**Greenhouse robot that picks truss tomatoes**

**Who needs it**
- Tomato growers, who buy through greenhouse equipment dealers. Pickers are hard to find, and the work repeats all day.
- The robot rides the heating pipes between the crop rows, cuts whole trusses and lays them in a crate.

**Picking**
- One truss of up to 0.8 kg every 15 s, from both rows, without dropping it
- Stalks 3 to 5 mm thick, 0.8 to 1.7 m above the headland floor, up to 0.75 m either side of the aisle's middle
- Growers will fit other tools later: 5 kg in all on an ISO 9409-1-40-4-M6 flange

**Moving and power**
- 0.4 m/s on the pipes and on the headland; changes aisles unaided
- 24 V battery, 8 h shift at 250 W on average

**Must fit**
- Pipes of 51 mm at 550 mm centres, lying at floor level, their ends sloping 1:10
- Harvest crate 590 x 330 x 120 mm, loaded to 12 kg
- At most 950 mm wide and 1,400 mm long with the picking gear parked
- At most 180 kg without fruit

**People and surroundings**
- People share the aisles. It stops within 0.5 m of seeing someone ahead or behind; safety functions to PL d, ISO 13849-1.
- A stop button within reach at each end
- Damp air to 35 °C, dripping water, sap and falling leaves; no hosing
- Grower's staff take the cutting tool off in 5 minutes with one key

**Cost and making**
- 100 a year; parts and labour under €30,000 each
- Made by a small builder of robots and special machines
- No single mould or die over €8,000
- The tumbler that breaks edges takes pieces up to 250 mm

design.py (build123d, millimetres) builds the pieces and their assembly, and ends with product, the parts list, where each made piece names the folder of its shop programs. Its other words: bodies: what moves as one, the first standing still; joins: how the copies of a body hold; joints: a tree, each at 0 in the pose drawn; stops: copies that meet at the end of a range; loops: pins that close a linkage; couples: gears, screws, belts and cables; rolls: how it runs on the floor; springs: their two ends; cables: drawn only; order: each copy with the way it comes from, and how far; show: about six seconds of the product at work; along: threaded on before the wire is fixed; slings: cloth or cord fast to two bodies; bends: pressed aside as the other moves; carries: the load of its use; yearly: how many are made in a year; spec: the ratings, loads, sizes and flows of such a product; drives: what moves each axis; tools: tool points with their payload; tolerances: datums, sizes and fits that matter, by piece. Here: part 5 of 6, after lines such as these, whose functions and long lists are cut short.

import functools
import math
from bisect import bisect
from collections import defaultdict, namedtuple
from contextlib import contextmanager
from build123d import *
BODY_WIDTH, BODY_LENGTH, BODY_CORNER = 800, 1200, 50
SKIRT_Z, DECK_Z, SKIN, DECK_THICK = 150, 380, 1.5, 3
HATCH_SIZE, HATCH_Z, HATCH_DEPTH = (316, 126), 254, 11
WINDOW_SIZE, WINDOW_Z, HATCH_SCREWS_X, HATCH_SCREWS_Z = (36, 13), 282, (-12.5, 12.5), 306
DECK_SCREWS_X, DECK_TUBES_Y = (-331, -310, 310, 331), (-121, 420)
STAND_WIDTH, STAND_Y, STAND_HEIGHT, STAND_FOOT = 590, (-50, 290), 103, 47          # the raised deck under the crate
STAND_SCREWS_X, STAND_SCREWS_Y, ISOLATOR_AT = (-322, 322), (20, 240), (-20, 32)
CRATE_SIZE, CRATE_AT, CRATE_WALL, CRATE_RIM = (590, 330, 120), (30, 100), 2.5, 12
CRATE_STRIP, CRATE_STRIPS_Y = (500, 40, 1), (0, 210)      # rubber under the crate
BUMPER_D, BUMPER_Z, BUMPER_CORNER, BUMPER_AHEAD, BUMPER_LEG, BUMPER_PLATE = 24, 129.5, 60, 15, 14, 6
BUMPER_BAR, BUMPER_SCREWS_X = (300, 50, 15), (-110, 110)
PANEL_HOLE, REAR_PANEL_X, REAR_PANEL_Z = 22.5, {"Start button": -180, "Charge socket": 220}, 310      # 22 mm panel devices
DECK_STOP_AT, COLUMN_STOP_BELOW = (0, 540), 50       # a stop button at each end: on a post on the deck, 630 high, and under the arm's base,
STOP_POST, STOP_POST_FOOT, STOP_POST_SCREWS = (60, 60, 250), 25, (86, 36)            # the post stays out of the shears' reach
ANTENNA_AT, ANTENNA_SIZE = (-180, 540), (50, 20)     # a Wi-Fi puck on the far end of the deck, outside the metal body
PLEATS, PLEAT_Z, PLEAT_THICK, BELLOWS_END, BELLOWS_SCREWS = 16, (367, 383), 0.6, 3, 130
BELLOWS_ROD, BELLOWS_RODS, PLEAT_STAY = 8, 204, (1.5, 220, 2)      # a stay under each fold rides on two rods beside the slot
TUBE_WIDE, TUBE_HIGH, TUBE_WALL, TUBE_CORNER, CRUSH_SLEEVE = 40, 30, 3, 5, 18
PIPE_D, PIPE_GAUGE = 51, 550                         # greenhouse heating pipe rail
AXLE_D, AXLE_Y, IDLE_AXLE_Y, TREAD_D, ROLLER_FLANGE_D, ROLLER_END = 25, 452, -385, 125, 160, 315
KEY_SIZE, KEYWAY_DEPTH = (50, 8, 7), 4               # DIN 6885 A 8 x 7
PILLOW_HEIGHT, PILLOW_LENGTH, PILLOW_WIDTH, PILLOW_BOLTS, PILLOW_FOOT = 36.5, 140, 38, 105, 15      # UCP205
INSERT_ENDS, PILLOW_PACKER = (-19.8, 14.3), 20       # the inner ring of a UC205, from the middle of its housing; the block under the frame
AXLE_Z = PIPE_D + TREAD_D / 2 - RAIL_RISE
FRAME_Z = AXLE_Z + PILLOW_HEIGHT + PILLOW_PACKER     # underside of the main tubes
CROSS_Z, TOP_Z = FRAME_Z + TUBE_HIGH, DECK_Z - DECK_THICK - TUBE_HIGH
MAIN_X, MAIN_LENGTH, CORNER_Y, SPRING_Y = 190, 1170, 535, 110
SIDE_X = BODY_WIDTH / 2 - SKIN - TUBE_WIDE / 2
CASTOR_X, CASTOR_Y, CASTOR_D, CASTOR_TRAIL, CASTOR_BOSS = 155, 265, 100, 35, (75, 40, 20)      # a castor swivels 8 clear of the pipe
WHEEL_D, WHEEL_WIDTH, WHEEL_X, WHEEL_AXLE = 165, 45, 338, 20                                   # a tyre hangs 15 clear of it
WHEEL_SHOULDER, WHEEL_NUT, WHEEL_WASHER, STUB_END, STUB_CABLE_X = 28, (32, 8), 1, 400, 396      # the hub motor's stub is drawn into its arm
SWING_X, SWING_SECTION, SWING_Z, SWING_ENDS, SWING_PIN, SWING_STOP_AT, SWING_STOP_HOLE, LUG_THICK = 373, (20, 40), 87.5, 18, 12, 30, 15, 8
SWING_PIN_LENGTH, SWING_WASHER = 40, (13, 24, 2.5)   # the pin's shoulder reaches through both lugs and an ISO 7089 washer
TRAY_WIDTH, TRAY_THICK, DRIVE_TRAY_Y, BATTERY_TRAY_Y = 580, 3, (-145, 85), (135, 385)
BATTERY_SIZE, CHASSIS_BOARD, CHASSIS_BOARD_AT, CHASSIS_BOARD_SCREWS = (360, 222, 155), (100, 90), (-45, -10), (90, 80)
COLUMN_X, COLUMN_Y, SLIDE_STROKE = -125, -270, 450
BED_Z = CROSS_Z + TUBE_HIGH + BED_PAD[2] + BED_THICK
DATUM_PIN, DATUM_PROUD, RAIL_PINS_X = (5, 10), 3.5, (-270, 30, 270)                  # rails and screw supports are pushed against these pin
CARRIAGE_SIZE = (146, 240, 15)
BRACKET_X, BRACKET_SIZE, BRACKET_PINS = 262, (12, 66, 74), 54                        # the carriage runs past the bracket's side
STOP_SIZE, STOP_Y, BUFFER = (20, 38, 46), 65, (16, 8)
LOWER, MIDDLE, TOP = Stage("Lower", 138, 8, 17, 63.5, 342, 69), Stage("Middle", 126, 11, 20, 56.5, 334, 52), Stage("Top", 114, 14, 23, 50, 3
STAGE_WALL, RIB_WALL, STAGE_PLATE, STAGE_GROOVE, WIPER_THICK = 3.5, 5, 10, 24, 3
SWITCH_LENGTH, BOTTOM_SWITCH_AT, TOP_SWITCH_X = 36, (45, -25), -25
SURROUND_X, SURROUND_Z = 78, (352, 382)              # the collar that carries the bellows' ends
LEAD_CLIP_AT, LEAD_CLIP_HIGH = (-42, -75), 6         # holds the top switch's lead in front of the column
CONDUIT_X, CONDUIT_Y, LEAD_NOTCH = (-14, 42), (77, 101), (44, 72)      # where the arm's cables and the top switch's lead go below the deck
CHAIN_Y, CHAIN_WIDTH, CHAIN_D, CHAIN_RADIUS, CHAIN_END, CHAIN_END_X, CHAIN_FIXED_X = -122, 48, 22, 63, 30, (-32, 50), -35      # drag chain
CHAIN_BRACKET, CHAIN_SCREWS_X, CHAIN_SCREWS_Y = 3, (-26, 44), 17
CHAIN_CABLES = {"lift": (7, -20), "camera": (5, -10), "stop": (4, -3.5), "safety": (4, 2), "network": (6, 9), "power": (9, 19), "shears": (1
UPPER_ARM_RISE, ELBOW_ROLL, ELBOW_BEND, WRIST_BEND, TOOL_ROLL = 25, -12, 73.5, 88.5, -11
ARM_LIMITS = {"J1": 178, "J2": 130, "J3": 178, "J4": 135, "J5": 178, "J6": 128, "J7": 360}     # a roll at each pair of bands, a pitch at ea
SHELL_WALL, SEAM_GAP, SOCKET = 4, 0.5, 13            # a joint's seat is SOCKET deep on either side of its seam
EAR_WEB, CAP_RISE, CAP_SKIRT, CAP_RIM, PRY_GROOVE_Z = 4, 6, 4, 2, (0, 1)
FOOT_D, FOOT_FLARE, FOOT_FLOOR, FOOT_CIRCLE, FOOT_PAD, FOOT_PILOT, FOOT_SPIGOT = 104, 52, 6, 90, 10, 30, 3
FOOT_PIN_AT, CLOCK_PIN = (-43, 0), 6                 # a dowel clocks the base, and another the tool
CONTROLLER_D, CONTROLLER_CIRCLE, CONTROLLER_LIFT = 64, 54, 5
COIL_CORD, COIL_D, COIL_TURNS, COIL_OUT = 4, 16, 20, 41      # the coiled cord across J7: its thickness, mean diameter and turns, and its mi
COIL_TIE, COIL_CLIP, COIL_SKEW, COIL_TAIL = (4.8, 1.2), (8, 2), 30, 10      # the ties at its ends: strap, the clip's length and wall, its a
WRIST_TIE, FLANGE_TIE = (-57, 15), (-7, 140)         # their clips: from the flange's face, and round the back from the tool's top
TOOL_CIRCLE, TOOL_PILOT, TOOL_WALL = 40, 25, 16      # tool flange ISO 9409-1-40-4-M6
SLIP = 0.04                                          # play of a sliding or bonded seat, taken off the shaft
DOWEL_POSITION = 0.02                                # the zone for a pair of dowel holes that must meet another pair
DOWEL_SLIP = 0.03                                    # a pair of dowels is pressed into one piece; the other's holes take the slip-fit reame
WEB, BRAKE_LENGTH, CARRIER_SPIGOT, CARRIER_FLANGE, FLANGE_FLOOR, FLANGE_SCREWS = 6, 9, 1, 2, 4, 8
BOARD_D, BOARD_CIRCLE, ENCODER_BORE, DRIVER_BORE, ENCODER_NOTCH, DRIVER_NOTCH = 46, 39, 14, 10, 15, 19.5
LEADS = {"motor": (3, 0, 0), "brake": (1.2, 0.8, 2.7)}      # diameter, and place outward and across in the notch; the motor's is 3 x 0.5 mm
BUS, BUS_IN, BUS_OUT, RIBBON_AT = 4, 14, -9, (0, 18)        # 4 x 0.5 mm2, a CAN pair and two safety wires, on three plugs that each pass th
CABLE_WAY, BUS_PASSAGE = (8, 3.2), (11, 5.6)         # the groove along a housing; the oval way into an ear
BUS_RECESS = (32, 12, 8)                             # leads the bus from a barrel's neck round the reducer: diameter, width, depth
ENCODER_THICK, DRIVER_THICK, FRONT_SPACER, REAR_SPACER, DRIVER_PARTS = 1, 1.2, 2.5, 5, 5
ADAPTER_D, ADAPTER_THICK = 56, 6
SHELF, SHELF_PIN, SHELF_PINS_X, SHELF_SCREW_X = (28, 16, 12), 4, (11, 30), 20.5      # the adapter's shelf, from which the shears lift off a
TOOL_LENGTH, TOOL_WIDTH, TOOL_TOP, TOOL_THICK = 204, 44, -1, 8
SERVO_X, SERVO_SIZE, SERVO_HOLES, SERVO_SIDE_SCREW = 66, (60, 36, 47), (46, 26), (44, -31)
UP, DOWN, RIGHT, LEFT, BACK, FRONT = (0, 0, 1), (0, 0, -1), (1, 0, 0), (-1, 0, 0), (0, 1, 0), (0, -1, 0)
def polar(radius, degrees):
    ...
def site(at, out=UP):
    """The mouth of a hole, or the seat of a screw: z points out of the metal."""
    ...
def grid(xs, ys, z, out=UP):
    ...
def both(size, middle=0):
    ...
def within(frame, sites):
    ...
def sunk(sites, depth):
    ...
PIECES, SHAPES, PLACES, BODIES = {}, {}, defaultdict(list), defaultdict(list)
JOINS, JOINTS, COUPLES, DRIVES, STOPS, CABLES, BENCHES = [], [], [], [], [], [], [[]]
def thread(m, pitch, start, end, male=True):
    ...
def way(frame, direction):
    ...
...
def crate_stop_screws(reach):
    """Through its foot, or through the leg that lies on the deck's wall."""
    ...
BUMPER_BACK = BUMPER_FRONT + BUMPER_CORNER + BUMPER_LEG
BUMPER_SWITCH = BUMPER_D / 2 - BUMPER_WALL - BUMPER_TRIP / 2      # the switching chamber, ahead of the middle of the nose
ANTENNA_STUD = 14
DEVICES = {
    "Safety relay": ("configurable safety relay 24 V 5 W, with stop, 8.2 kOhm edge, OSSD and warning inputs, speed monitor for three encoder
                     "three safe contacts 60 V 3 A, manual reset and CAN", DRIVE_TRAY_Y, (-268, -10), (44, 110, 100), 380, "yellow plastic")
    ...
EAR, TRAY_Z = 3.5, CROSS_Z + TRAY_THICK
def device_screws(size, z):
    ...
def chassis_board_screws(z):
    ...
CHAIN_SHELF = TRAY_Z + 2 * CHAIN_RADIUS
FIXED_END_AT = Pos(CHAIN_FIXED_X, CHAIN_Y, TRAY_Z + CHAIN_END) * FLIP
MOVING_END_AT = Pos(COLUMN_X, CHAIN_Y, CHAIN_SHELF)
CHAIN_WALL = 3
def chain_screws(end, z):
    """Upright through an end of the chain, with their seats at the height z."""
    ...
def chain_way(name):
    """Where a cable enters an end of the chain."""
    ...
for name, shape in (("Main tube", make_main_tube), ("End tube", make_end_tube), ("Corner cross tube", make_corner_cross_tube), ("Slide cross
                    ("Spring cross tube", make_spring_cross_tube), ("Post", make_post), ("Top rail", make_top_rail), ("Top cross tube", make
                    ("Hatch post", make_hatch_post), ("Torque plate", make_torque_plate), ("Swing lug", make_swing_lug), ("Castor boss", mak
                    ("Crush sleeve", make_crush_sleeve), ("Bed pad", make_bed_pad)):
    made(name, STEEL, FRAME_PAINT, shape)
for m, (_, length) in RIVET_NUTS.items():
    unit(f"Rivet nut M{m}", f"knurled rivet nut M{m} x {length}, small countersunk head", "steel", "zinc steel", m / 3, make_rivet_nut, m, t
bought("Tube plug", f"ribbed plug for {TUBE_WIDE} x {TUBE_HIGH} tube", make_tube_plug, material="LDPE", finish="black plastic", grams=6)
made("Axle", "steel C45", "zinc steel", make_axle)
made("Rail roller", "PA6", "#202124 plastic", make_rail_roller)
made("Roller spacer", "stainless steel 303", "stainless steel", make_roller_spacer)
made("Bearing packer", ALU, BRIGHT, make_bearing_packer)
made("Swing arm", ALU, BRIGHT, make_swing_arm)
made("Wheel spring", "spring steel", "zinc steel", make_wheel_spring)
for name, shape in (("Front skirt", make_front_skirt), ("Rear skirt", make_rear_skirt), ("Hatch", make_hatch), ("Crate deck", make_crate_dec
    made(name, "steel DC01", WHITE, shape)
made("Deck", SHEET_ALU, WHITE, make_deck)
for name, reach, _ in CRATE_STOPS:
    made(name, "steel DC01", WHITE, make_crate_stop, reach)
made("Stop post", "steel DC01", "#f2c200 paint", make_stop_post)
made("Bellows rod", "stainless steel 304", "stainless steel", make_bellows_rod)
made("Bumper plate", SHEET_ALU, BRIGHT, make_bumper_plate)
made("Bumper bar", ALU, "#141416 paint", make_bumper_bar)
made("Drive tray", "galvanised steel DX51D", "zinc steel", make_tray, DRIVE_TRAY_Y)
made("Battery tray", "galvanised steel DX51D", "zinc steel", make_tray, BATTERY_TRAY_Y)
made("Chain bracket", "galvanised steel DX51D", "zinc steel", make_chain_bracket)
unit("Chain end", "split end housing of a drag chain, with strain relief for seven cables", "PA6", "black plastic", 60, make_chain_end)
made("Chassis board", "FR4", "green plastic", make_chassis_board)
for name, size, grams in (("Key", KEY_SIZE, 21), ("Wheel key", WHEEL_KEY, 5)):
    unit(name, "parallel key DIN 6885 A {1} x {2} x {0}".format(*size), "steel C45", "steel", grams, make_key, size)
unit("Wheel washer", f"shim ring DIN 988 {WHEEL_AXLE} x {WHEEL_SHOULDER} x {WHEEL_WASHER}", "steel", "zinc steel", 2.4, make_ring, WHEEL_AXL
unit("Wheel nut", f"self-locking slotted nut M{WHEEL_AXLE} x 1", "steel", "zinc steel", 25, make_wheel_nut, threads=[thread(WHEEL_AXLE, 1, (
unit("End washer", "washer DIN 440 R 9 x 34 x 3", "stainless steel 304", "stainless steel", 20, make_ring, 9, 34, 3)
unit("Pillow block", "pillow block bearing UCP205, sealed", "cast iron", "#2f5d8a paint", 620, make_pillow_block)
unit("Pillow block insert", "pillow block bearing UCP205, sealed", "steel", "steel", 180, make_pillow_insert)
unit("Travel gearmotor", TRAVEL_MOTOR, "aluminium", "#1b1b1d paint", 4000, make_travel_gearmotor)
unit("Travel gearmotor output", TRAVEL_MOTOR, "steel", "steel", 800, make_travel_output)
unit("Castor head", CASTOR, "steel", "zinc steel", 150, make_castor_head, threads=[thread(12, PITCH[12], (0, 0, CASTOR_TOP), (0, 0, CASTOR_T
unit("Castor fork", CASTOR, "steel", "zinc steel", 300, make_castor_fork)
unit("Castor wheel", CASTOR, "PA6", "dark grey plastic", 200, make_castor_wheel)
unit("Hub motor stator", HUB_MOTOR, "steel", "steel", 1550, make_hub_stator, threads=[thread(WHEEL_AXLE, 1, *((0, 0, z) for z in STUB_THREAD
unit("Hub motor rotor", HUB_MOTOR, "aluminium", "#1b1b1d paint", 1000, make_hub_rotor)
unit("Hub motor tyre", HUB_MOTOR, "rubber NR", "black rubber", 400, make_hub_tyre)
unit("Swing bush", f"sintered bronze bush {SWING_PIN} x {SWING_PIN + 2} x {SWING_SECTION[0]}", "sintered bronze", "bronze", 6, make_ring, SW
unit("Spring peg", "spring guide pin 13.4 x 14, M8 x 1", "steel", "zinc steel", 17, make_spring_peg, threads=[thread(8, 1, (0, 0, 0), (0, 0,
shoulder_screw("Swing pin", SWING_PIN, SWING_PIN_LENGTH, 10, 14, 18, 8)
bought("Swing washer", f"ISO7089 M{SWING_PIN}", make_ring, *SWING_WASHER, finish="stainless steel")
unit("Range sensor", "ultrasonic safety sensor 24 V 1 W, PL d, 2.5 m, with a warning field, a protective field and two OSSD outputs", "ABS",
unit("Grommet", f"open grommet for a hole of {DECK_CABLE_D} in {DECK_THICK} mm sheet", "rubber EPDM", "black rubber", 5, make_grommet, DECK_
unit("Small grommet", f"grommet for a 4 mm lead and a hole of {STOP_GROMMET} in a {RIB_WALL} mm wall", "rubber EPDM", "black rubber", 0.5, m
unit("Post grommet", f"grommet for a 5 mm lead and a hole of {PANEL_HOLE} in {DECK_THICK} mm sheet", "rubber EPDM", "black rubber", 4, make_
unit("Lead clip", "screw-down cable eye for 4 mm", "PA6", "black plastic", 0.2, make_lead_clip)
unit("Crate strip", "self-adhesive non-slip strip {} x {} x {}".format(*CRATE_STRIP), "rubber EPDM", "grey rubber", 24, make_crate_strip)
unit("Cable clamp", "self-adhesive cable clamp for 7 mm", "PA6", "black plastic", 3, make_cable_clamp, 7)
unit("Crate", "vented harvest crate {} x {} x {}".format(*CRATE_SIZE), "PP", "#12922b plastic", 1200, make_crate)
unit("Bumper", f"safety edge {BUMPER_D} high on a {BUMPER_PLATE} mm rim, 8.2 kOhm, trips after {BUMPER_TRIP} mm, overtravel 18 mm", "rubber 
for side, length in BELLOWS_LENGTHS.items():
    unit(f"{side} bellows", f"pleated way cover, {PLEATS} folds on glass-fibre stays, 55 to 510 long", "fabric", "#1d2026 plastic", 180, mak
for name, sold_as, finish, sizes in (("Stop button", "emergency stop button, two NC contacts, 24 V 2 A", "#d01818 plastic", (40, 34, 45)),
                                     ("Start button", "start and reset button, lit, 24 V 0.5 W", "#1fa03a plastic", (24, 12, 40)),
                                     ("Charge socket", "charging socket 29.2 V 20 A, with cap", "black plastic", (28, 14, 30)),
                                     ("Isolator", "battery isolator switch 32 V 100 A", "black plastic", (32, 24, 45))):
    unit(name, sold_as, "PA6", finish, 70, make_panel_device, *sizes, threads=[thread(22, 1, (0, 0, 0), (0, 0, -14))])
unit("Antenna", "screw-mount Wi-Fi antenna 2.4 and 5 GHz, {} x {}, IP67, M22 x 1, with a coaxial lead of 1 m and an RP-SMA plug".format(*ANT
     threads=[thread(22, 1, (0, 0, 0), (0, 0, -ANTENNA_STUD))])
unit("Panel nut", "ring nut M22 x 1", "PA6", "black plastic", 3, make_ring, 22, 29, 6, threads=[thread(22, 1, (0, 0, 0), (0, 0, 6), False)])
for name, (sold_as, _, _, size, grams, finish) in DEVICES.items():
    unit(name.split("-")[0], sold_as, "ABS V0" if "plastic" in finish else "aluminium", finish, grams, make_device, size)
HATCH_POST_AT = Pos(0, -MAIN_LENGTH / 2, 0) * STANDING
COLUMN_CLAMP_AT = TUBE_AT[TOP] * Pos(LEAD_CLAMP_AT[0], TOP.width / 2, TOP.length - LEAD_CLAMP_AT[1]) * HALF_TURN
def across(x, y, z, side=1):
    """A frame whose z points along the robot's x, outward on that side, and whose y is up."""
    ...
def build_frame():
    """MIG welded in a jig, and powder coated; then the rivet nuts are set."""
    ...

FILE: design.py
def build_axle(body, y, driven):
    at, inward = Pos(0, y, AXLE_Z), AXLE_D / 2 - KEYWAY_DEPTH
    fit("Bearing packer", "chassis", [Pos(x, y, FRAME_Z) * ALONG_Y for x in both(2 * MAIN_X)], DOWN, 30)
    with aside(body, DOWN, 260):
        fit("Axle", body, at)
        if driven:
            fit("Key", body, at * Pos(KEYS_X[1], 0, inward), UP, 20)
            place = across(GEARBOX_X, y, AXLE_Z)
            motor = step(lay("Travel gearmotor", "chassis", place) + lay("Travel gearmotor output", body, place), RIGHT, 250)
            DRIVES.append({"joint": body, "by": motor, "rated": 22, "peak": 60, "speed": 450, "brake": True})
        for side in (-1, 1):
            place, out = across(side * MAIN_X, y, AXLE_Z, side), (side, 0, 0)
            step(lay("Pillow block", "chassis", place) + lay("Pillow block insert", body, place), out, 160)
            screws("ISO4026", 5, 5, body, [place * PILLOW_SET_SCREW * Pos(0, 0, 0.5)])
            fit("Roller spacer", body, place * Pos(0, 0, INSERT_ENDS[1]), out, 120)
            fit("Key", body, at * Pos(side * PIPE_GAUGE / 2, 0, inward), UP, 20)
            fit("Rail roller", body, Plane((0, y, AXLE_Z), UP, out).location, out, 120)
            fit("End washer", body, site((side * AXLE_LENGTH / 2, y, AXLE_Z), out), out, 20)
            screws("ISO4762", 8, 20, body, [site((side * (AXLE_LENGTH / 2 + 3), y, AXLE_Z), out)])
    screws("ISO4017", 10, 80, "chassis", grid(both(2 * MAIN_X), both(PILLOW_BOLTS, y), FRAME_Z - PILLOW_PACKER - PILLOW_FOOT, DOWN))
    nuts(10, "chassis", grid(both(2 * MAIN_X), both(PILLOW_BOLTS, y), CROSS_Z))
    if driven:
        screws("ISO4762", 6, 14, "chassis", within(across(GEARBOX_X, y, AXLE_Z), gearbox_screws(-8, DOWN)))
    joint(body, "hinge", "chassis", body, (MAIN_X, y, AXLE_Z), LEFT)


WHEELS, SPRINGS = [], []


def build_floor_gear():
    for name, side in (("left", -1), ("right", 1)):
        arm, wheel, out = f"{name} swing arm", f"{name} wheel", (side, 0, 0)
        at, hub = Pos(side * SWING_X, PIVOT_Y, SWING_Z), Plane((side * WHEEL_X, 0, WHEEL_D / 2), BACK, out).location
        seat = at * Pos(0, SWING_LENGTH, SWING_SECTION[1] / 2)
        fit("Spring peg", "chassis", site((side * SWING_X, SPRING_Y, CROSS_Z), DOWN), DOWN, 25)
        with aside(arm, DOWN, 200):
            bar = one("Swing arm", arm, at)
            join(fit("Swing bush", arm, at * site((-SWING_SECTION[0] / 2, 0, 0), RIGHT), out, 30), bar, "press")
            with aside(f"{name} hub motor", (-side, 0, 0), 50):
                stator, rotor, tyre = step(lay("Hub motor stator", arm, hub) + lay("Hub motor rotor", wheel, hub) + lay("Hub motor tyre", wheel, hub))
                fit("Wheel key", arm, hub * WHEEL_KEY_AT, BACK, 15)
            fit("Wheel washer", arm, hub * Pos(0, 0, STUB_SEAT[1]), out, 25)
            fit("Wheel nut", arm, hub * Pos(0, 0, STUB_SEAT[1] + WHEEL_WASHER), out, 25)
            fit("Spring peg", arm, seat, UP, 25)
            spring = one("Wheel spring", arm, seat, UP, 30)
        join(fit("Cable clamp", "chassis", Pos(side * CABLE_CLAMP_AT[0], *CABLE_CLAMP_AT[1:]), FRONT, 15), "Spring cross tube-1", "glue")
        face = SWING_SECTION[0] / 2 + 0.5 + LUG_THICK
        heads = [at * site((side * (SWING_PIN_LENGTH - SWING_WASHER[2] - face), y, 0), out) for y in (0, SWING_STOP_AT)]
        pins = fit("Swing pin", "chassis", heads, out, 60)
        fit("Swing washer", "chassis", sunk(heads, SWING_PIN_LENGTH), (-side, 0, 0), 30)
        nuts(10, "chassis", [s * FLIP for s in sunk(heads, SWING_PIN_LENGTH)])
        # The spring presses the wheel down, and the floor's load holds it at mid travel; on the rail it hangs on the stop pin.
        joint(arm, "hinge", "chassis", arm, spot(at, 0, 0, 0), RIGHT, both(2 * round(SWING_PLAY, 2)), holds_by="load")
        joint(wheel, "hinge", arm, wheel, spot(hub, 0, 0, 0), LEFT)
        STOPS.extend({"joint": arm, "at": end, "between": [bar, pins[1]]} for end in both(2 * round(SWING_PLAY, 2)))
        SPRINGS.append({"copy": spring, "from": [arm, spot(seat, 0, 0, 0)], "to": ["chassis", spot(seat, 0, 0, SPRING_FITTED)]})
        DRIVES.append({"joint": wheel, "by": [stator, rotor], "rated": 8, "peak": 16, "speed": 350, "brake": True})
        WHEELS.append([wheel, tyre])
    for k, at in enumerate((Pos(x, y, 0) * Rot(0, 0, -90) for x in both(2 * CASTOR_X) for y in both(2 * CASTOR_Y)), 1):
        fork, wheel, axle = f"castor {k}", f"castor wheel {k}", at * site((CASTOR_TRAIL, 0, CASTOR_D / 2), BACK)
        tyre = step(lay("Castor head", "chassis", at) + lay("Castor fork", fork, at) + lay("Castor wheel", wheel, axle), DOWN, 40)[2]
        joint(fork, "hinge", "chassis", fork, spot(at, 0, 0, CASTOR_TOP - 10), UP)
        joint(wheel, "hinge", fork, wheel, spot(axle, 0, 0, 0), LEFT)
        WHEELS.append([wheel, tyre])


def build_electrics():
    """All are reached with the rear skirt off; the battery slides out to the right once the units on that side are unscrewed."""
    for name, ends in (("Drive tray", DRIVE_TRAY_Y), ("Battery tray", BATTERY_TRAY_Y)):
        fit(name, "chassis", Pos(0, 0, TRAY_Z), path=[[0, 0, 60], [0, 115 - sum(ends) / 2, 0], [0, 0, 200]])
        screws("ISO10642", 4, 14, "chassis", grid(both(2 * MAIN_X), TRAY_SCREWS_Y[ends], TRAY_Z))
    for name, (_, _, at, size, _, _) in DEVICES.items():
        fit(name.split("-")[0], "chassis", Pos(*at, TRAY_Z), UP, 220)
        screws("ISO4762", 4, 6, "chassis", within(Pos(*at, TRAY_Z), device_screws(size, EAR)))
    at = Pos(*CHASSIS_BOARD_AT, TRAY_Z)
    fit("Controller spacer", "chassis", within(at, chassis_board_screws(0)), UP, 30)
    fit("Chassis board", "chassis", at * Pos(0, 0, CONTROLLER_LIFT), UP, 220)
    screws("ISO4762", 3, 10, "chassis", within(at, chassis_board_screws(CONTROLLER_LIFT + 1.6)))
    fit("Range sensor", "chassis", HATCH_POST_AT, BACK, 25)
    screws("ISO4762", 3, 6, "chassis", within(HATCH_POST_AT, ranger_screws(-3, DOWN)))


def panel_device(name, at, wall=SKIN, body="chassis", **nut_way):
    fit(name, body, at, way(at, UP), 60)
    fit("Panel nut", body, at * Pos(0, 0, -wall) * FLIP, *(() if nut_way else (way(at, DOWN), 55)), **nut_way)

def build_covers():
    c, rail = "chassis", SIDE_X - TUBE_WIDE / 2
    fit("Chain end", c, FIXED_END_AT, path=[[0, 0, 2], [500, 0, 0]])
    screws("ISO4762", 4, 35, c, chain_screws(FIXED_END_AT, TRAY_Z + CHAIN_END))
    with aside("moving end of the chain", None, 0, path=[[0, 4, 0], [650, 4, 0]]):
        fit("Chain bracket", "carriage", COLUMN_AT)
        fit("Chain end", "carriage", MOVING_END_AT, UP, 20)
        screws("ISO4762", 4, 35, "carriage", chain_screws(MOVING_END_AT, CHAIN_SHELF + CHAIN_END))
    screws("ISO7380", 4, 10, "carriage", within(COLUMN_AT, sunk(CHAIN_BRACKET_SCREWS, -CHAIN_BRACKET)))
    fit("Column surround", "carriage", COLUMN_AT, UP, 520)
    screws("ISO4762", 4, 10, "carriage", within(COLUMN_AT, surround_screws(LOWER.width / 2 + 4.5)))
    fit("Lead clip", "carriage", COLUMN_AT * LEAD_CLIP_SITE, UP, 15)
    screws("TAPPING", 2.9, 9.5, "carriage", sunk([COLUMN_AT * LEAD_CLIP_SITE], -1))
    fit("Bellows rod", c, [Pos(0, y, BELLOWS_SCREW_Z) for y in both(BELLOWS_RODS, SLOT_MIDDLE)], RIGHT, BODY_WIDTH + 10)
    for name, side in (("Left", -1), ("Right", 1)):
        fit(f"{name} bellows", "carriage", Pos(COLUMN_X + side * SURROUND_X, SLOT_MIDDLE, 0) * Rot(0, 0, 90 - 90 * side), UP, 50)
        screws("TAPPING", 2.9, 9.5, "carriage", bellows_screws(COLUMN_X + side * (SURROUND_X + BELLOWS_END), (side, 0, 0)))
        screws("ISO7380", 4, 12, c, bellows_screws(side * (rail - BELLOWS_END), (-side, 0, 0)))
    fit("Front skirt", c, Pos(0, 0, 0), FRONT, 620)
    screws("ISO7380", 5, 12, c, skirt_screws(FRONT_POSTS))
    with aside("rear skirt", BACK, 620):
        fit("Rear skirt", c, HALF_TURN)
        for name in REAR_PANEL_X:
            panel_device(name, HALF_TURN * rear_panel(name))
        fit("Range sensor", c, HALF_TURN * REAR_RANGER_AT, FRONT, 25)
        screws("ISO7380", 3, 10, c, within(HALF_TURN * REAR_RANGER_AT, ranger_screws(SKIN)))
        nuts(3, c, within(HALF_TURN * REAR_RANGER_AT, ranger_screws(-3, DOWN)))
    screws("ISO7380", 5, 12, c, within(HALF_TURN, skirt_screws(REAR_POSTS)))
    hatch = Pos(0, HATCH_BACK, HATCH_Z) * STANDING
    fit("Hatch", c, hatch, FRONT, 30)
    screws("ISO7380", 4, 6, c, within(hatch, grid(HATCH_SCREWS_X, (HATCH_SCREWS_Z - HATCH_Z,), SKIN)))
    for end in SIDES[::2]:
        fit("Bumper bar", c, end * Pos(0, 0, FRAME_Z - BUMPER_BAR[2]), DOWN, 30)
        plate = one("Bumper plate", c, end * Pos(0, 0, BUMPER_Z), DOWN, 30)
        screws("ISO4762", 6, 35, c, within(end, grid(BUMPER_SCREWS_X, (-END_Y,), BUMPER_Z - BUMPER_PLATE / 2, DOWN)))
        join(fit("Bumper", c, end * Pos(0, 0, BUMPER_Z), way(end, FRONT), 100), plate, "glue")
    deck = Pos(0, 0, DECK_Z)
    with aside("deck", UP, 520):
        stand = one("Crate deck", c, deck)
        join(fit("Crate strip", c, [deck * Pos(CRATE_AT[0], y, STAND_HEIGHT) for y in CRATE_STRIPS_Y], UP, 10), stand, "glue")
        for name, reach, at in CRATE_STOPS:
            sites = within(deck * at, crate_stop_screws(reach))
            fit(name, c, deck * at, way(sites[0], UP), 30)
            screws("ISO7380", 5, 12, c, sites)
            nuts(5, c, [s * FLIP for s in sunk(sites, 2 * SKIN)])
        panel_device("Isolator", deck * ISOLATOR_SITE)
        with aside("main deck", DOWN, 30):
            fit("Deck", c, deck)
            fit("Grommet", c, deck * Pos(*DECK_CABLE_HOLE), UP, 15)
            post = deck * Pos(*DECK_STOP_AT)
            fit("Post grommet", c, post, UP, 15)
            with aside("stop post", UP, 30):
                fit("Stop post", c, post)
                panel_device("Stop button", post * Pos(0, 0, STOP_POST[2]), DECK_THICK)
            screws("ISO7380", 5, 16, c, within(post, stop_post_screws(DECK_THICK)))
            nuts(5, c, [post * s * FLIP for s in stop_post_screws(-DECK_THICK)])
            panel_device("Antenna", deck * Pos(*ANTENNA_AT), DECK_THICK)
        screws("ISO7380", 5, 12, c, grid(STAND_SCREWS_X, STAND_SCREWS_Y, DECK_Z + SKIN))
        nuts(5, c, grid(STAND_SCREWS_X, STAND_SCREWS_Y, DECK_Z - DECK_THICK, DOWN))
    screws("ISO7380", 5, 12, c, grid(DECK_SCREWS_X, DECK_TUBES_Y, DECK_Z))
    limit_switch("carriage", "Lower column tube-1", COLUMN_AT * TOP_SWITCH_SITE, RIB_WALL, "Flush limit switch")
    panel_device("Stop button", TUBE_AT[TOP] * COLUMN_STOP_SITE, RIB_WALL, "top stage", path=[[0, 45, 0], [0, 0, 80]])
    fit("Small grommet", "top stage", TUBE_AT[TOP] * STOP_GROMMET_SITE, BACK, 15)
    join(fit("Lead clamp", "top stage", COLUMN_CLAMP_AT, BACK, 15), "Top column tube-1", "glue")
    with aside("arm adapter", UP, 30):
        dowels(CLOCK_PIN, 16, 6, "top stage", [BASE_AT * Pos(*FOOT_PIN_AT)], one("Arm adapter", "top stage", BASE_AT))
    screws("ISO4762", 4, 20, "top stage", within(BASE_AT, ports(TOP, -4.5)))


# ================================================================ cables
RED, GREY, ORANGE = "#b3201c rubber", "#77797d rubber", "#e0701a rubber"
BUS_LEVEL, BUS_BEND = 3, 5      # behind a drive board; the bus is four loose wires of 1.4 and four of 0.7, which bend round 5, drawn as one


def wire_joint(cartridge):
    """The leads within a cartridge."""
    j, at, fixed = cartridge[:3]
    z, r = stack(j), rings(j).leads / 2
    for (d, out, y), start, finish in zip(LEADS.values(), (z.brake + 3, z.brake - BRAKE_LENGTH), (RED, GREY)):
        cable(d, fixed, spot(at, r + out, y, start), spot(at, r + out, y, z.carrier - 0.5), spot(at, DRIVER_NOTCH - 2.5 + out, y, z.driver), finish=finish)
    cable(1, fixed, spot(at, *RIBBON_AT, z.encoder - ENCODER_THICK), spot(at, *RIBBON_AT, z.driver), finish=GREY)


def bus_level(j):
    return stack(j).driver - DRIVER_THICK - BUS_LEVEL


def through_joint(name):
    """From a drive board out through the output tube, in which the wires twist."""
    j, at, fixed, moving, _ = CARTRIDGES[name]
    return [fixed, spot(at, BUS_OUT, 0, bus_level(j)), spot(at, 0, 0, bus_level(j)), moving]


def middle(row):
    return row[0], (row[1] + row[2]) / 2, 0


def out_of_ear(link, at):
    """Half a turn of slack under the cap, inside the ring of screws, and on through the bush."""
    j, (x, y, _) = link.hub, middle(link.room[0])
    r, level = rings(j).ear / 2 - 6.5, j.seam - SOCKET - EAR_WEB - 4
    turn = [(0, 0), (-0.8 * r, -0.3 * r), (-0.8 * r, 0.8 * r), (0.4 * r, 0.9 * r)]
    return [*(spot(at, u, level, v) for u, v in turn), spot(at, 0.7 * r, y, 0), spot(at, x + 4, y, 0)]


def into_barrel(link, at, name):
    """Along the neck, through the recess behind the reducer, down the housing's groove, and past the board's rim to its sockets."""
    j, cartridge = CARTRIDGES[name][:2]
    groove, y = rings(j).housing / 2 - CABLE_WAY[1] + BUS / 2 + 0.1, j.seam + reducer_depth(j)
    return [spot(at, link.room[1][0] - 4, 0, 0), spot(at, -j.d / 2 - BUS_RECESS[2] - 1, y - 5, 0), spot(at, -groove, y + 6, 0),
            spot(cartridge, groove, 0, bus_level(j)), spot(cartridge, BUS_IN, 0, bus_level(j))]


def into_mouth(name):
    j, at = CARTRIDGES[name][:2]
    return [spot(at, BUS_IN, 0, bus_level(j) - 5), spot(at, BUS_IN, 0, bus_level(j) + BUS_LEVEL)]


CONTROLLER_PLUGS = {"power": (20, 0), "network": (20, -13), "safety": (0, -25), "bus": (0, 20)}


def wire_arm():
    """Within the arm."""
    board = FOOT_FLOOR + CONTROLLER_LIFT + 1.6
    for d, name, at, inward in ((4, "power", POWER_SOCKET, 29), (3, "network", NETWORK_SOCKET, 21), (3, "safety", SAFETY_SOCKET, 42)):
        plug = CONTROLLER_PLUGS[name]
        cable(d, "top stage", spot(BASE_AT * at, 0, 0, -10), spot(BASE_AT * at, 0, 0, -inward), spot(BASE_AT, *plug, at.position.Z - 12), spot(BASE_AT, *plug, board), finish=GREY)
    for cartridge in CARTRIDGES.values():
        wire_joint(cartridge)
    slack = [(*CONTROLLER_PLUGS["bus"], board), (*CONTROLLER_PLUGS["bus"], board + 22), (-24, 12, board + 23), (-20, -18, board + 24), (8, -16, board + 26)]
    cable(BUS, "top stage", *(spot(BASE_AT, *p) for p in slack), *into_mouth("J1"), finish=ORANGE)
    for name, onward in (("J1", into_barrel(SHOULDER, SHOULDER_AT, "J2")), ("J2", out_of_ear(UPPER, UPPER_AT) + into_mouth("J3")),
                         ("J3", into_barrel(ELBOW, ELBOW_AT, "J4")), ("J4", out_of_ear(FORE, FOREARM_AT) + into_mouth("J5")),
                         ("J5", into_barrel(WRIST, WRIST_AT, "J6")), ("J6", out_of_ear(PALM, HAND_AT) + into_mouth("J7"))):
        cable(BUS, *through_joint(name), *onward, bend=BUS_BEND, finish=ORANGE)


# The free loops, as corners from the column's middle (x, y) and above the floor
ARM_LOOP = ((147, -25, 857), (164, -135, 803), (176, -235, 710), (160, -170, 598), (92, 75, 469))      # how far it hangs forward, for the full lift
BUNDLE = {"camera": (-7, 5.5), "stop": (-6.8, 0.5), "safety": (2.7, 7.3), "network": (-1.5, 3.5), "power": (-1, -5), "shears": (6.5, 1)}      # the cables' places in that loop
TOOL_LOOP = (("top stage", (73, 33, 932), (20, 62, 950), (-52, 58, 972)), ("shoulder", (-80, -10, 1005), (-52, -56, 1035)),
             ("upper arm", (25, -52, 1098), (90, -47, 1185), (190, -47, 1256)), ("forearm", (282, -32, 1308), (268, 85, 1304)),
             ("wrist yoke", (160, 105, 1312)), ("wrist", (163, -2, 1385), (163, 0, 1436)))
# The camera's lead is its own service loop: from the camera's clamp 1.5 m hang free to the deck and climb the column's back to a clamp under the arm.
# Nothing holds it on the arm, and it has the slack for a full turn of J7 either way, at full reach and any lift.
CAMERA_LOOP = (("shoulder", (-27, -30, 1180), (-78, -46, 1000)), ("top stage", (-123, 10, 790)), ("carriage", (-196, 45, 590), (-178, 72, 430), (-110, 84, 392), (-42, 86, 392)))
BEHIND_BASE = ((75, 60, 880), (125, 14, 884))
FREE = 1000      # a cable that hangs free bends as gently as it can


def loop(stretches):
    return [item for body, *corners in stretches for item in (body, *((COLUMN_X + x, COLUMN_Y + y, z) for x, y, z in corners))]


FLANGE_CLIP_AT, WRIST_CLIP_AT = round_wrist(*FLANGE_TIE) * clip_site(COIL_CORD), round_wrist(*WRIST_TIE) * clip_site(SHEAR_LEAD)


def wire_wrist():
    """The shears' supply and bus cross J7 in a retractile PUR cord behind the wrist, moulded onto their wrapped cable, whose end the wrist's clip grips.
    Its coil, 80 long when closed, draws out to 400 round the wrist, enough for a full turn either way, and takes up its own slack"""
    (x0, turn0), (x1, turn1), count, corners = FLANGE_TIE, WRIST_TIE, 4 * COIL_TURNS, []
    tail = COIL_TAIL / math.hypot(x1 - x0, COIL_OUT * math.radians(turn1 - turn0))
    for k in range(count):
        share = tail + (1 - 2 * tail) * k / (count - 1)
        at = round_wrist(x0 + share * (x1 - x0), turn0 + share * (turn1 - turn0)) * along_coil(COIL_OUT)
        corners.append(spot(at, *polar(COIL_D / math.sqrt(2), 225 + 90 * k), 0))      # four round corners make a turn
    cable(COIL_CORD, "tool", spot(TOOL_AT, SERVO_X - SERVO_SIZE[0] / 2, -8, -40), spot(TOOL_AT, 22, -8, -40), *(spot(FLANGE_CLIP_AT, 0, 0, z) for z in (-20, COIL_TAIL)),
          *corners[:count // 2], "wrist", *corners[count // 2:], *(spot(WRIST_CLIP_AT, 0, 0, z) for z in (-COIL_TAIL, 0)))


def into_chain(name):
    return spot(MOVING_END_AT * chain_way(name), 0, 0, -CHAIN_WALL)


def down_to_chain(name):
    """Six cables hang as one bundle, and go through the surround in a row, into the drag chain."""
    (beside, behind), end, corners = BUNDLE[name], into_chain(name), []
    drop = (end[0] - COLUMN_X, sum(CONDUIT_Y) / 2)
    line = [Vector(p) for p in (BEHIND_BASE[-1], *ARM_LOOP, (*drop, 430))]
    for before, p, after in zip(line, line[1:], line[2:]):
        along = (after - before).normalized()
        side = (Vector(RIGHT) - along * along.X).normalized()
        corners.append(tuple(p + side * beside + along.cross(side) * behind))
    return loop((("top stage", *corners[:2]), ("carriage", *corners[2:], (*drop, 430), (*drop, end[2])))) + [end]


def wire_column():
    d = {name: size for name, (size, _) in CHAIN_CABLES.items()}
    for name, plug in CONNECTORS.items():
        cable(d[name.lower()], "top stage", *(spot(BASE_AT * plug.at, 0, 0, plug.length + out) for out in (0, 20)), *down_to_chain(name.lower()), bend=FREE)
    cable(d["shears"], "wrist", *(spot(WRIST_CLIP_AT, 0, 0, z) for z in (0, 28)),
          *loop([(body, *corners[::-1]) for body, *corners in TOOL_LOOP[::-1]]), *down_to_chain("shears"), bend=FREE)
    on_camera, on_column = TOOL_AT * CAMERA_CLAMP_AT * Pos(0, -CAMERA_LEAD, 0), COLUMN_CLAMP_AT * Pos(0, -CAMERA_LEAD, 0)
    cable(CAMERA_LEAD, "tool", spot(on_camera, 0, 0, 10), spot(on_camera, 0, 0, -32), *loop(CAMERA_LOOP),
          "top stage", *(spot(on_column, 0, y, z) for y, z in ((-16, -50), (0, -16), (0, 12), (-12, 30), (-12, 52))), *loop([("top stage", *BEHIND_BASE)]), *down_to_chain("camera"), bend=20)
    button, grommet = TUBE_AT[TOP] * COLUMN_STOP_SITE, TUBE_AT[TOP] * STOP_GROMMET_SITE
    cable(d["stop"], "top stage", spot(button, 0, 0, -45), spot(button, 0, 0, -60), spot(grommet, 0, 0, -30), spot(grommet, 0, 0, 24),
          *loop([("top stage", *((x, y + 6, z - 6) for x, y, z in BEHIND_BASE))]), *down_to_chain("stop"), bend=20)
    # The lift's two switches are wired to its gearmotor; the upper one's lead lies round the column's foot.
    foot, side, lying, held, low = -LEAD_CLIP_AT[1], sum(LEAD_NOTCH) / 2, SURROUND_Z[1] + 2.2, SURROUND_Z[1] + LEAD_CLIP_HIGH, BED_Z + 3
    tail = spot(COLUMN_AT * TOP_SWITCH_SITE, 0, 0, SWITCH_LENGTH - RIB_WALL)
    cable(4, "carriage", tail, (tail[0], tail[1] + 14, tail[2]), *loop([("carriage", (-40, 104, 420), (-foot, 72, lying + 1), (-foot, -foot, held), (-10, -foot, held),
          (side + 4, -foot, lying), (side + 4, -foot - 1, 325), (foot + 8, -foot - 4, 305), (foot + 8, -30, 290), (foot + 8, 0, low + 6), (33, 0, low + 6))]))
    tail = spot(COLUMN_AT * BOTTOM_SWITCH_SITE, 0, 0, SWITCH_LENGTH - CARRIAGE_SIZE[2] - SWITCH_PROUD)
    cable(3, "carriage", tail, (*tail[:2], BED_Z - 2), (COLUMN_X + 33, COLUMN_Y - 12, BED_Z - 2))
    plug, end = spot(COLUMN_AT, -113, 14, -CARRIAGE_SIZE[2] - 6), into_chain("lift")
    cable(d["lift"], "carriage", plug, (*plug[:2], end[2]), (plug[0], end[1] - 42, end[2]), (end[0], end[1] - 42, end[2]), end, finish=ORANGE)
    fixed, moving = (spot(at, CHAIN_END_X[1] - CHAIN_WALL, 0, CHAIN_END / 2) for at in (FIXED_END_AT, MOVING_END_AT))
    bow = CHAIN_END_X[1] + (SLIDE_STROKE / 2 + COLUMN_X) / 2 + CHAIN_RADIUS + 10
    cable(CHAIN_D, "chassis", fixed, (bow, *fixed[1:]), "carriage", (bow, *moving[1:]), moving, finish="black plastic")


def terminal(name, along, aside_=0):
    """A place on a unit's terminal strip."""
    _, _, (x, y), size, _, _ = DEVICES[name]
    return x + aside_, y + along, TRAY_Z + size[2] + 6


def board_plug(x, y):
    return CHASSIS_BOARD_AT[0] + x, CHASSIS_BOARD_AT[1] + y, TRAY_Z + CONTROLLER_LIFT + 1.6


def rise(end, level, *over):
    """Straight up from a terminal, and on at that level."""
    return [end, (*end[:2], level), *((x, y, level) for x, y in over)]


def arch(d, a, b, level, *over, finish=GREY):
    cable(d, "chassis", *rise(a, level, *over), (*b[:2], level), b, finish=finish)


def feed(d, a, level, over, *last, finish=GREY):
    cable(d, "chassis", *rise(a, level, *over), *last, finish=finish)


BOARD_PLUGS = {"supply": (-30, 35), "CAN in": (-30, -35), "CAN out": (30, 35), "shears": (0, -35), "left limit": (-40, 10), "right limit": (40, -10), "relay": (0, 35)}


def wire_chassis():
    """Under the deck."""
    t, plug = terminal, {name: board_plug(*at) for name, at in BOARD_PLUGS.items()}
    stud = Pos(0, 0, DECK_Z) * ISOLATOR_SITE
    arch(8, t("Battery", 70, 20), t("Main fuse", 22), 366, finish=RED)
    for end, level, y, over in ((t("Main fuse", -22), 300, -5, [(280, 120)]), (t("Contactor-1", -14, 14), 285, 5, [])):
        x, z = DECK_CABLE_HOLE[0] - 10, stud.position.Z
        feed(8, end, level, over + [(x, DECK_CABLE_HOLE[1] + y)], (x, DECK_CABLE_HOLE[1] + y, z), spot(stud, 0, 0, -45)[:1] + [ISOLATOR_AT[0] + y, z], finish=RED)
    arch(8, t("Contactor-1", -4, -10), t("Contactor-2", 14, 0), 280, finish=RED)
    arch(8, t("Contactor-2", -14, -14), t("Fuse block", 52), 280, finish=RED)
    arch(4, t("Contactor-2", 14, 10), t("Precharge unit", -20), 266, finish=RED)
    arch(4, t("Contactor-2", -4, -14), t("Precharge unit", -20, -14), 266, finish=RED)
    arch(4, t("Contactor-1", -14, 4), t("Fuse block", 43, 5), 265, finish=RED)
    arch(8, t("Battery", -70, 20), t("Fuse block", 34), 366, finish="black rubber")
    arch(9, t("Fuse block", 22), t("Arm converter", -24), 345, (150, 112), (-200, 112))
    arch(6, t("Fuse block", 12), t("Computer converter", -20), 325, (140, 126), (-200, 126))
    arch(9, t("Fuse block", 0), t("Travel drive", 40), 312)
    arch(7, t("Fuse block", -12), t("Slide drive", 20), 296)
    arch(7, t("Fuse block", -46), t("Lift drive", 30), 284)
    arch(9, t("Fuse block", -34), t("Wheel drive", 0, 20), 272)
    arch(5, t("Fuse block", -22, 4), t("Safety relay", 34, -4), 356, (120, 80), (-230, 80))
    arch(5, t("Fuse block", -22, -4), plug["supply"], 334, (110, 62))
    arch(6, t("Computer converter", 20), t("Vision computer", 40, -20), 300, (-290, 280), (-290, 130))
    for end, beside, y in ((t("Contactor-1", 12, -10), 4, 134), (t("Contactor-2", -14, 16), -4, 142), (t("Precharge unit", 0, 14), -12, 280)):
        arch(5, t("Safety relay", 44, beside), end, 353, (-268 + beside, y), (160, y))
    arch(4, t("Safety relay", 34, 12), plug["relay"], 322, (-120, 50))
    for end, along, level, over in ((t("Travel drive", 10, -10), 22, 312, []), (t("Slide drive", 36), 10, 344, []), (t("Lift drive", 20, 6), -2, 354, []), (t("Wheel drive", -20), -14, 364, [])):
        arch(6, t("Safety relay", along, 12), end, level, *over, finish="#d8b400 rubber")
    for a, b, level in ((t("Vision computer", -10, -20), t("Safety relay", -24, 12), 302), (t("Safety relay", -32, 12), plug["CAN in"], 308),
                        (plug["CAN out"], t("Travel drive", 20), 296), (t("Travel drive", 0), t("Slide drive", 0), 294), (t("Slide drive", -10), t("Lift drive", -10), 278),
                        (t("Lift drive", -24), t("Wheel drive", -50, -20), 305)):
        arch(4, a, b, level, finish="#5b3d8c rubber")
    for name, end, level, over in (("power", t("Arm converter", 24), 282, [(-100, -45), (-100, 100), (-195, 100)]), ("network", t("Vision computer", -40, 20), 272, [(-90, -80)]),
                                   ("camera", t("Vision computer", -28, 20), 291, []), ("shears", plug["shears"], 255, []), ("lift", t("Lift drive", -38), 300, [(100, -75)]),
                                   ("stop", t("Safety relay", -42, 12), 312, []), ("safety", t("Safety relay", -42), 320, [])):
        way_in = FIXED_END_AT * chain_way(name)
        cable(CHAIN_CABLES[name][0], "chassis", spot(way_in, 0, 0, -CHAIN_WALL), *rise(spot(way_in, 0, 0, 30), level, *over), (*end[:2], level), end, finish=GREY)
    for s, d, along, x in zip(within(across(GEARBOX_X, AXLE_Y, AXLE_Z) * TRAVEL_SERVO_AT, servo_plugs(TRAVEL_SERVO_LENGTH)), (9, 6), (-20, -40), (195, 180)):
        p = s.position
        feed(d, t("Travel drive", along), 345 - d * 2, [(x, 100), (x, 270)], (x, 378, p.Z), (p.X, 378, p.Z), p, finish=ORANGE)
    for s, d, along, x in zip(within(BED_AT * along_screw(BRACKET_X + BRACKET_SIZE[0]), servo_plugs(SLIDE_SERVO_LENGTH)), (8, 6), (-28, -40), (362, 378)):
        arch(d, t("Slide drive", along), tuple(s.position), 326, (x, along - 30), (x, -340), finish=ORANGE)
    for side, stop, name in zip((1, -1), STOP_PLACES, ("right limit", "left limit")):
        end = spot(BED_AT * stop * SWITCH_SITE, 0, 0, SWITCH_LENGTH - STOP_SIZE[0] - SWITCH_PROUD)
        feed(3.5, plug[name], 304, [(side * 300, -85), (side * 370, -85)], (side * 370, *end[1:]), end)
        axle, z = side * STUB_CABLE_X, WHEEL_D / 2
        held = side * CABLE_CLAMP_AT[0], CABLE_CLAMP_AT[1] - 7
        feed(7, t("Wheel drive", 30 + 12 * side, 10 * side), 250 + 60 * (side < 0), [held], (*held, 160), (held[0], 66, 150), (axle, 50, z + 45), "left swing arm" if side < 0 else "right swing arm",
             (axle, 45, z), (axle, WHEEL_AXLE / 2 - 1, z), finish=ORANGE)
    for at, along, level, x, y in ((HATCH_POST_AT, -30, 314, -380, -490), (HALF_TURN * REAR_RANGER_AT, 24, 304, -300, 545)):
        feed(3.5, t("Safety relay", along, -12), level, [(x, along - 10)], (x, y - math.copysign(60, y), level), (x + 40, y, WINDOW_Z), (0, y, WINDOW_Z), spot(at, 0, WINDOW_Z, -16))
    button = spot(Pos(*DECK_STOP_AT, DECK_Z + STOP_POST[2]), 0, 0, -45)
    feed(5, t("Safety relay", 0, -12), 310, [(-310, -10), (-310, 515), button[:2]], button)
    arch(3, t("Vision computer", 40, ANTENNA_AT[0] - t("Vision computer", 0)[0]), (*ANTENNA_AT, DECK_Z - ANTENNA_STUD), 294, finish="black rubber")      # the antenna's coaxial lead
    for end, along, x in ((-1, -40, -388), (1, 10, -345)):
        y = -end * BUMPER_BACK
        feed(4, t("Safety relay", along, -12), 330, [(x, along), (x, end * 470), (-345, end * 495)], (-345, end * 495, BUMPER_Z), (-BODY_WIDTH / 2 - BUMPER_SWITCH, y - end * 30, BUMPER_Z), (-BODY_WIDTH / 2 - BUMPER_SWITCH, y, BUMPER_Z))
    for name, d, behind, start, level, x, y in (("Start button", 5, 40, t("Safety relay", -10, -12), 320, -320, 500), ("Charge socket", 8, 30, t("Battery", 70, -20), 366, -200, 0)):
        end = spot(HALF_TURN * rear_panel(name), 0, 0, -behind)
        feed(d, start, level, [(x, start[1])], *([(x, y, end[2]), (end[0], y, end[2])] if y else [(end[0], 370, end[2])]), end)


# ================================================================ order of assembly
build_frame()
build_axle("idle axle", IDLE_AXLE_Y, False)
build_axle("drive axle", AXLE_Y, True)

build_floor_gear()
build_electrics()
build_slide()
build_column()
build_covers()
build_arm()
SHEAR_LOOP = build_tool()
fit("Crate", "chassis", Pos(*CRATE_AT, DECK_Z + STAND_HEIGHT + CRATE_STRIP[2]), UP, 150)
JOINS.extend(["Crate-1", strip, "rests"] for strip in ("Crate strip-1", "Crate strip-2"))
wire_arm()
wire_wrist()
wire_column()
wire_chassis()


def with_threads(name):
    """A piece's entry; a bought unit lists the tapped holes that screws go into."""
    entry = dict(PIECES[name])
    if name.endswith(TAPPED_UNITS):
        entry["threads"] = [thread(h["tap"], h["pitch"], h["at"], Vector(h["at"]) + Vector(h["along"]) * h["thread"], False) for h in SHAPES[name]().holes if h["tap"]]
    return entry


def dowel_holes(sites, d):
    """Holes that are placed on the mill in one set-up, and reamed."""
    return [{"at": spot(s, 0, 0, -d / 2), "d": d, "size": "H7", "position": DOWEL_POSITION} for s in sites]


def register(z, d):
    """The turned pilot from which the mill places a dowel hole."""
    return [{"at": [d / 2, 0, z], "position": DOWEL_POSITION}]


CLOSE_FEATURES = {
    "Slide bed": dowel_holes(BRACKET_DOWELS, DATUM_PIN[0]),
    "Motor bracket": dowel_holes(BRACKET_PIN_HOLES, DATUM_PIN[0] + DOWEL_SLIP),
    "Tool flange": dowel_holes(within(Pos(0, 0, FLANGE_LENGTH), TOOL_PIN), CLOCK_PIN) + register(FLANGE_LENGTH - 2, TOOL_PILOT),
    "Tool adapter": dowel_holes(sunk(TOOL_PIN, -ADAPTER_THICK), CLOCK_PIN) + register(-1, TOOL_PILOT - SLIP),
    "Tool plate": dowel_holes(shelf_pins(TOOL_TOP), SHELF_PIN + DOWEL_SLIP),
}
for name, j in (("Upper arm", UPPER.hub), ("Forearm", FORE.hub), ("Wrist link", PALM.hub)):
    CLOSE_FEATURES[name] = dowel_holes(within(ear_frame(j), ear_pins(j, SOCKET + EAR_WEB)), j.screw + DOWEL_SLIP)
    CLOSE_FEATURES[f"{j.name} output flange"] = dowel_holes(ear_pins(j, SOCKET), j.screw)


def posture(upper, fore, hand):
    """The three pitch joints for links that rise by so many degrees, with the elbow upright."""
    return {"J2": UPPER_ARM_RISE - upper, "J4": ELBOW_BEND - (fore - upper), "J6": WRIST_BEND - (hand - fore)}


TAPPED_UNITS = ("output bearing inner ring", "Rail block", "Pillow block insert", "Coupling", "Lower lift nut", "Shear servo", "Shear servo shaft", "Depth camera")
ONWARD = 300
ROLLERS = round(math.degrees(ONWARD / (TREAD_D / 2)), 1)
SHOW = [{"move": {"roll": ONWARD, "drive axle": ROLLERS, "idle axle": ROLLERS, "lift": 40}, "seconds": 1.2},
        {"move": {"slide": -90, "J1": 12, "J3": 35, "J5": -25, "J7": -20, **posture(110, 160, 180)}, "seconds": 1.5},
        {"move": {"shears": SHEAR_STROKE}, "seconds": 0.5},
        {"move": {"slide": 40, "J1": -20, "J3": -ELBOW_ROLL, "J5": 0, "J7": -TOOL_ROLL, **posture(70, 170, 185)}, "seconds": 0.9},
        {"move": {"slide": 155, "lift": -70, "J1": -90, **posture(100, 222, 236)}, "seconds": 1.5},
        {"move": {"shears": 0}, "seconds": 0.4},
        {"move": {"slide": 0, "lift": 0, **{name: 0 for name in ARM_LIMITS}}, "seconds": 1.5}]

if __name__ == "__main__":
    assembly = Compound(children=[
        *[place * SHAPES["Main tube"]() for place in PLACES["Main tube"]],  # Main tube
        *[place * SHAPES["End tube"]() for place in PLACES["End tube"]],  # End tube
        *[place * SHAPES["Torque plate"]() for place in PLACES["Torque plate"]],  # Torque plate
        *[place * SHAPES["Hatch post"]() for place in PLACES["Hatch post"]],  # Hatch post
        *[place * SHAPES["Castor boss"]() for place in PLACES["Castor boss"]],  # Castor boss
        *[place * SHAPES["Crush sleeve"]() for place in PLACES["Crush sleeve"]],  # Crush sleeve
        *[place * SHAPES["Corner cross tube"]() for place in PLACES["Corner cross tube"]],  # Corner cross tube
        *[place * SHAPES["Slide cross tube"]() for place in PLACES["Slide cross tube"]],  # Slide cross tube
        *[place * SHAPES["Bed pad"]() for place in PLACES["Bed pad"]],  # Bed pad
        *[place * SHAPES["Spring cross tube"]() for place in PLACES["Spring cross tube"]],  # Spring cross tube
        *[place * SHAPES["Swing lug"]() for place in PLACES["Swing lug"]],  # Swing lug
        *[place * SHAPES["Post"]() for place in PLACES["Post"]],  # Post
        *[place * SHAPES["Top rail"]() for place in PLACES["Top rail"]],  # Top rail
        *[place * SHAPES["Top cross tube"]() for place in PLACES["Top cross tube"]],  # Top cross tube
        *[place * SHAPES["Rivet nut M4"]() for place in PLACES["Rivet nut M4"]],  # Rivet nut M4
        *[place * SHAPES["Rivet nut M6"]() for place in PLACES["Rivet nut M6"]],  # Rivet nut M6
        *[place * SHAPES["Rivet nut M5"]() for place in PLACES["Rivet nut M5"]],  # Rivet nut M5
        *[place * SHAPES["Tube plug"]() for place in PLACES["Tube plug"]],  # Tube plug
        *[place * SHAPES["Bearing packer"]() for place in PLACES["Bearing packer"]],  # Bearing packer
        *[place * SHAPES["Axle"]() for place in PLACES["Axle"]],  # Axle
        *[place * SHAPES["Pillow block"]() for place in PLACES["Pillow block"]],  # Pillow block
        *[place * SHAPES["Pillow block insert"]() for place in PLACES["Pillow block insert"]],  # Pillow block insert
        *[place * SHAPES["Set screw M5x5"]() for place in PLACES["Set screw M5x5"]],  # Set screw M5x5
        *[place * SHAPES["Roller spacer"]() for place in PLACES["Roller spacer"]],  # Roller spacer
        *[place * SHAPES["Key"]() for place in PLACES["Key"]],  # Key
        *[place * SHAPES["Rail roller"]() for place in PLACES["Rail roller"]],  # Rail roller
        *[place * SHAPES["End washer"]() for place in PLACES["End washer"]],  # End washer
        *[place * SHAPES["Cap screw M8x20"]() for place in PLACES["Cap screw M8x20"]],  # Cap screw M8x20
        *[place * SHAPES["Hexagon screw M10x80"]() for place in PLACES["Hexagon screw M10x80"]],  # Hexagon screw M10x80
        *[place * SHAPES["Lock nut M10"]() for place in PLACES["Lock nut M10"]],  # Lock nut M10
        *[place * SHAPES["Travel gearmotor"]() for place in PLACES["Travel gearmotor"]],  # Travel gearmotor
        *[place * SHAPES["Travel gearmotor output"]() for place in PLACES["Travel gearmotor output"]],  # Travel gearmotor output
        *[place * SHAPES["Cap screw M6x14"]() for place in PLACES["Cap screw M6x14"]],  # Cap screw M6x14
        *[place * SHAPES["Spring peg"]() for place in PLACES["Spring peg"]],  # Spring peg
        *[place * SHAPES["Swing arm"]() for place in PLACES["Swing arm"]],  # Swing arm
        *[place * SHAPES["Swing bush"]() for place in PLACES["Swing bush"]],  # Swing bush
        *[place * SHAPES["Hub motor stator"]() for place in PLACES["Hub motor stator"]],  # Hub motor stator
        *[place * SHAPES["Hub motor rotor"]() for place in PLACES["Hub motor rotor"]],  # Hub motor rotor
        *[place * SHAPES["Hub motor tyre"]() for place in PLACES["Hub motor tyre"]],  # Hub motor tyre
        *[place * SHAPES["Wheel key"]() for place in PLACES["Wheel key"]],  # Wheel key
        *[place * SHAPES["Wheel washer"]() for place in PLACES["Wheel washer"]],  # Wheel washer
        *[place * SHAPES["Wheel nut"]() for place in PLACES["Wheel nut"]],  # Wheel nut
        *[place * SHAPES["Wheel spring"]() for place in PLACES["Wheel spring"]],  # Wheel spring
        *[place * SHAPES["Cable clamp"]() for place in PLACES["Cable clamp"]],  # Cable clamp
        *[place * SHAPES["Swing pin"]() for place in PLACES["Swing pin"]],  # Swing pin
        *[place * SHAPES["Swing washer"]() for place in PLACES["Swing washer"]],  # Swing washer
        *[place * SHAPES["Castor head"]() for place in PLACES["Castor head"]],  # Castor head
        *[place * SHAPES["Castor fork"]() for place in PLACES["Castor fork"]],  # Castor fork
        *[place * SHAPES["Castor wheel"]() for place in PLACES["Castor wheel"]],  # Castor wheel
        *[place * SHAPES["Drive tray"]() for place in PLACES["Drive tray"]],  # Drive tray
        *[place * SHAPES["Countersunk screw M4x14"]() for place in PLACES["Countersunk screw M4x14"]],  # Countersunk screw M4x14
        *[place * SHAPES["Battery tray"]() for place in PLACES["Battery tray"]],  # Battery tray
        *[place * SHAPES["Safety relay"]() for place in PLACES["Safety relay"]],  # Safety relay
        *[place * SHAPES["Cap screw M4x6"]() for place in PLACES["Cap screw M4x6"]],  # Cap screw M4x6
        *[place * SHAPES["Vision computer"]() for place in PLACES["Vision computer"]],  # Vision computer
        *[place * SHAPES["Travel drive"]() for place in PLACES["Travel drive"]],  # Travel drive
        *[place * SHAPES["Slide drive"]() for place in PLACES["Slide drive"]],  # Slide drive
        *[place * SHAPES["Lift drive"]() for place in PLACES["Lift drive"]],  # Lift drive
        *[place * SHAPES["Fuse block"]() for place in PLACES["Fuse block"]],  # Fuse block
        *[place * SHAPES["Wheel drive"]() for place in PLACES["Wheel drive"]],  # Wheel drive
        *[place * SHAPES["Arm converter"]() for place in PLACES["Arm converter"]],  # Arm converter
        *[place * SHAPES["Computer converter"]() for place in PLACES["Computer converter"]],  # Computer converter
        *[place * SHAPES["Contactor"]() for place in PLACES["Contactor"]],  # Contactor
        *[place * SHAPES["Precharge unit"]() for place in PLACES["Precharge unit"]],  # Precharge unit
        *[place * SHAPES["Main fuse"]() for place in PLACES["Main fuse"]],  # Main fuse
        *[place * SHAPES["Battery"]() for place in PLACES["Battery"]],  # Battery
        *[place * SHAPES["Controller spacer"]() for place in PLACES["Controller spacer"]],  # Controller spacer
        *[place * SHAPES["Chassis board"]() for place in PLACES["Chassis board"]],  # Chassis board
        *[place * SHAPES["Cap screw M3x10"]() for place in PLACES["Cap screw M3x10"]],  # Cap screw M3x10
        *[place * SHAPES["Range sensor"]() for place in PLACES["Range sensor"]],  # Range sensor
        *[place * SHAPES["Cap screw M3x6"]() for place in PLACES["Cap screw M3x6"]],  # Cap screw M3x6
        *[place * SHAPES["Slide bed"]() for place in PLACES["Slide bed"]],  # Slide bed
        *[place * SHAPES["Dowel 5x10"]() for place in PLACES["Dowel 5x10"]],  # Dowel 5x10
        *[place * SHAPES["Profile rail"]() for place in PLACES["Profile rail"]],  # Profile rail
        *[place * SHAPES["Cap screw M4x16"]() for place in PLACES["Cap screw M4x16"]],  # Cap screw M4x16
        *[place * SHAPES["Rail block"]() for place in PLACES["Rail block"]],  # Rail block
        *[place * SHAPES["Ball screw"]() for place in PLACES["Ball screw"]],  # Ball screw
        *[place * SHAPES["Ball nut"]() for place in PLACES["Ball nut"]],  # Ball nut
        *[place * SHAPES["Nut plate"]() for place in PLACES["Nut plate"]],  # Nut plate
        *[place * SHAPES["Cap screw M5x20"]() for place in PLACES["Cap screw M5x20"]],  # Cap screw M5x20
        *[place * SHAPES["Floating support bearing"]() for place in PLACES["Floating support bearing"]],  # Floating support bearing
        *[place * SHAPES["Floating support"]() for place in PLACES["Floating support"]],  # Floating support
        *[place * SHAPES["Fixed support bearing"]() for place in PLACES["Fixed support bearing"]],  # Fixed support bearing
        *[place * SHAPES["Fixed support"]() for place in PLACES["Fixed support"]],  # Fixed support
        *[place * SHAPES["Bearing nut"]() for place in PLACES["Bearing nut"]],  # Bearing nut
        *[place * SHAPES["Coupling"]() for place in PLACES["Coupling"]],  # Coupling
        *[place * SHAPES["Cap screw M5x40"]() for place in PLACES["Cap screw M5x40"]],  # Cap screw M5x40
        *[place * SHAPES["Motor bracket"]() for place in PLACES["Motor bracket"]],  # Motor bracket
        *[place * SHAPES["Slide servo"]() for place in PLACES["Slide servo"]],  # Slide servo
        *[place * SHAPES["Slide servo shaft"]() for place in PLACES["Slide servo shaft"]],  # Slide servo shaft
        *[place * SHAPES["Set screw M4x8"]() for place in PLACES["Set screw M4x8"]],  # Set screw M4x8
        *[place * SHAPES["Coupling guard"]() for place in PLACES["Coupling guard"]],  # Coupling guard
        *[place * SHAPES["Button screw M4x10"]() for place in PLACES["Button screw M4x10"]],  # Button screw M4x10
        *[place * SHAPES["Stop block"]() for place in PLACES["Stop block"]],  # Stop block
        *[place * SHAPES["Limit switch"]() for place in PLACES["Limit switch"]],  # Limit switch
        *[place * SHAPES["Flush limit switch"]() for place in PLACES["Flush limit switch"]],  # Flush limit switch
        *[place * SHAPES["Switch nut"]() for place in PLACES["Switch nut"]],  # Switch nut
        *[place * SHAPES["Buffer"]() for place in PLACES["Buffer"]],  # Buffer
        *[place * SHAPES["Cap screw M5x12"]() for place in PLACES["Cap screw M5x12"]],  # Cap screw M5x12
        *[place * SHAPES["Lift screw"]() for place in PLACES["Lift screw"]],  # Lift screw
        *[place * SHAPES["Lower lift nut"]() for place in PLACES["Lower lift nut"]],  # Lower lift nut
        *[place * SHAPES["Hollow lift screw"]() for place in PLACES["Hollow lift screw"]],  # Hollow lift screw
        *[place * SHAPES["Upper lift nut"]() for place in PLACES["Upper lift nut"]],  # Upper lift nut
        *[place * SHAPES["Top stage plate"]() for place in PLACES["Top stage plate"]],  # Top stage plate
        *[place * SHAPES["Button screw M4x12"]() for place in PLACES["Button screw M4x12"]],  # Button screw M4x12
        *[place * SHAPES["Middle stage plate"]() for place in PLACES["Middle stage plate"]],  # Middle stage plate
        *[place * SHAPES["Button screw M4x16"]() for place in PLACES["Button screw M4x16"]],  # Button screw M4x16
        *[place * SHAPES["Top column tube"]() for place in PLACES["Top column tube"]],  # Top column tube
        *[place * SHAPES["Shim"]() for place in PLACES["Shim"]],  # Shim
        *[place * SHAPES["Guide pad"]() for place in PLACES["Guide pad"]],  # Guide pad
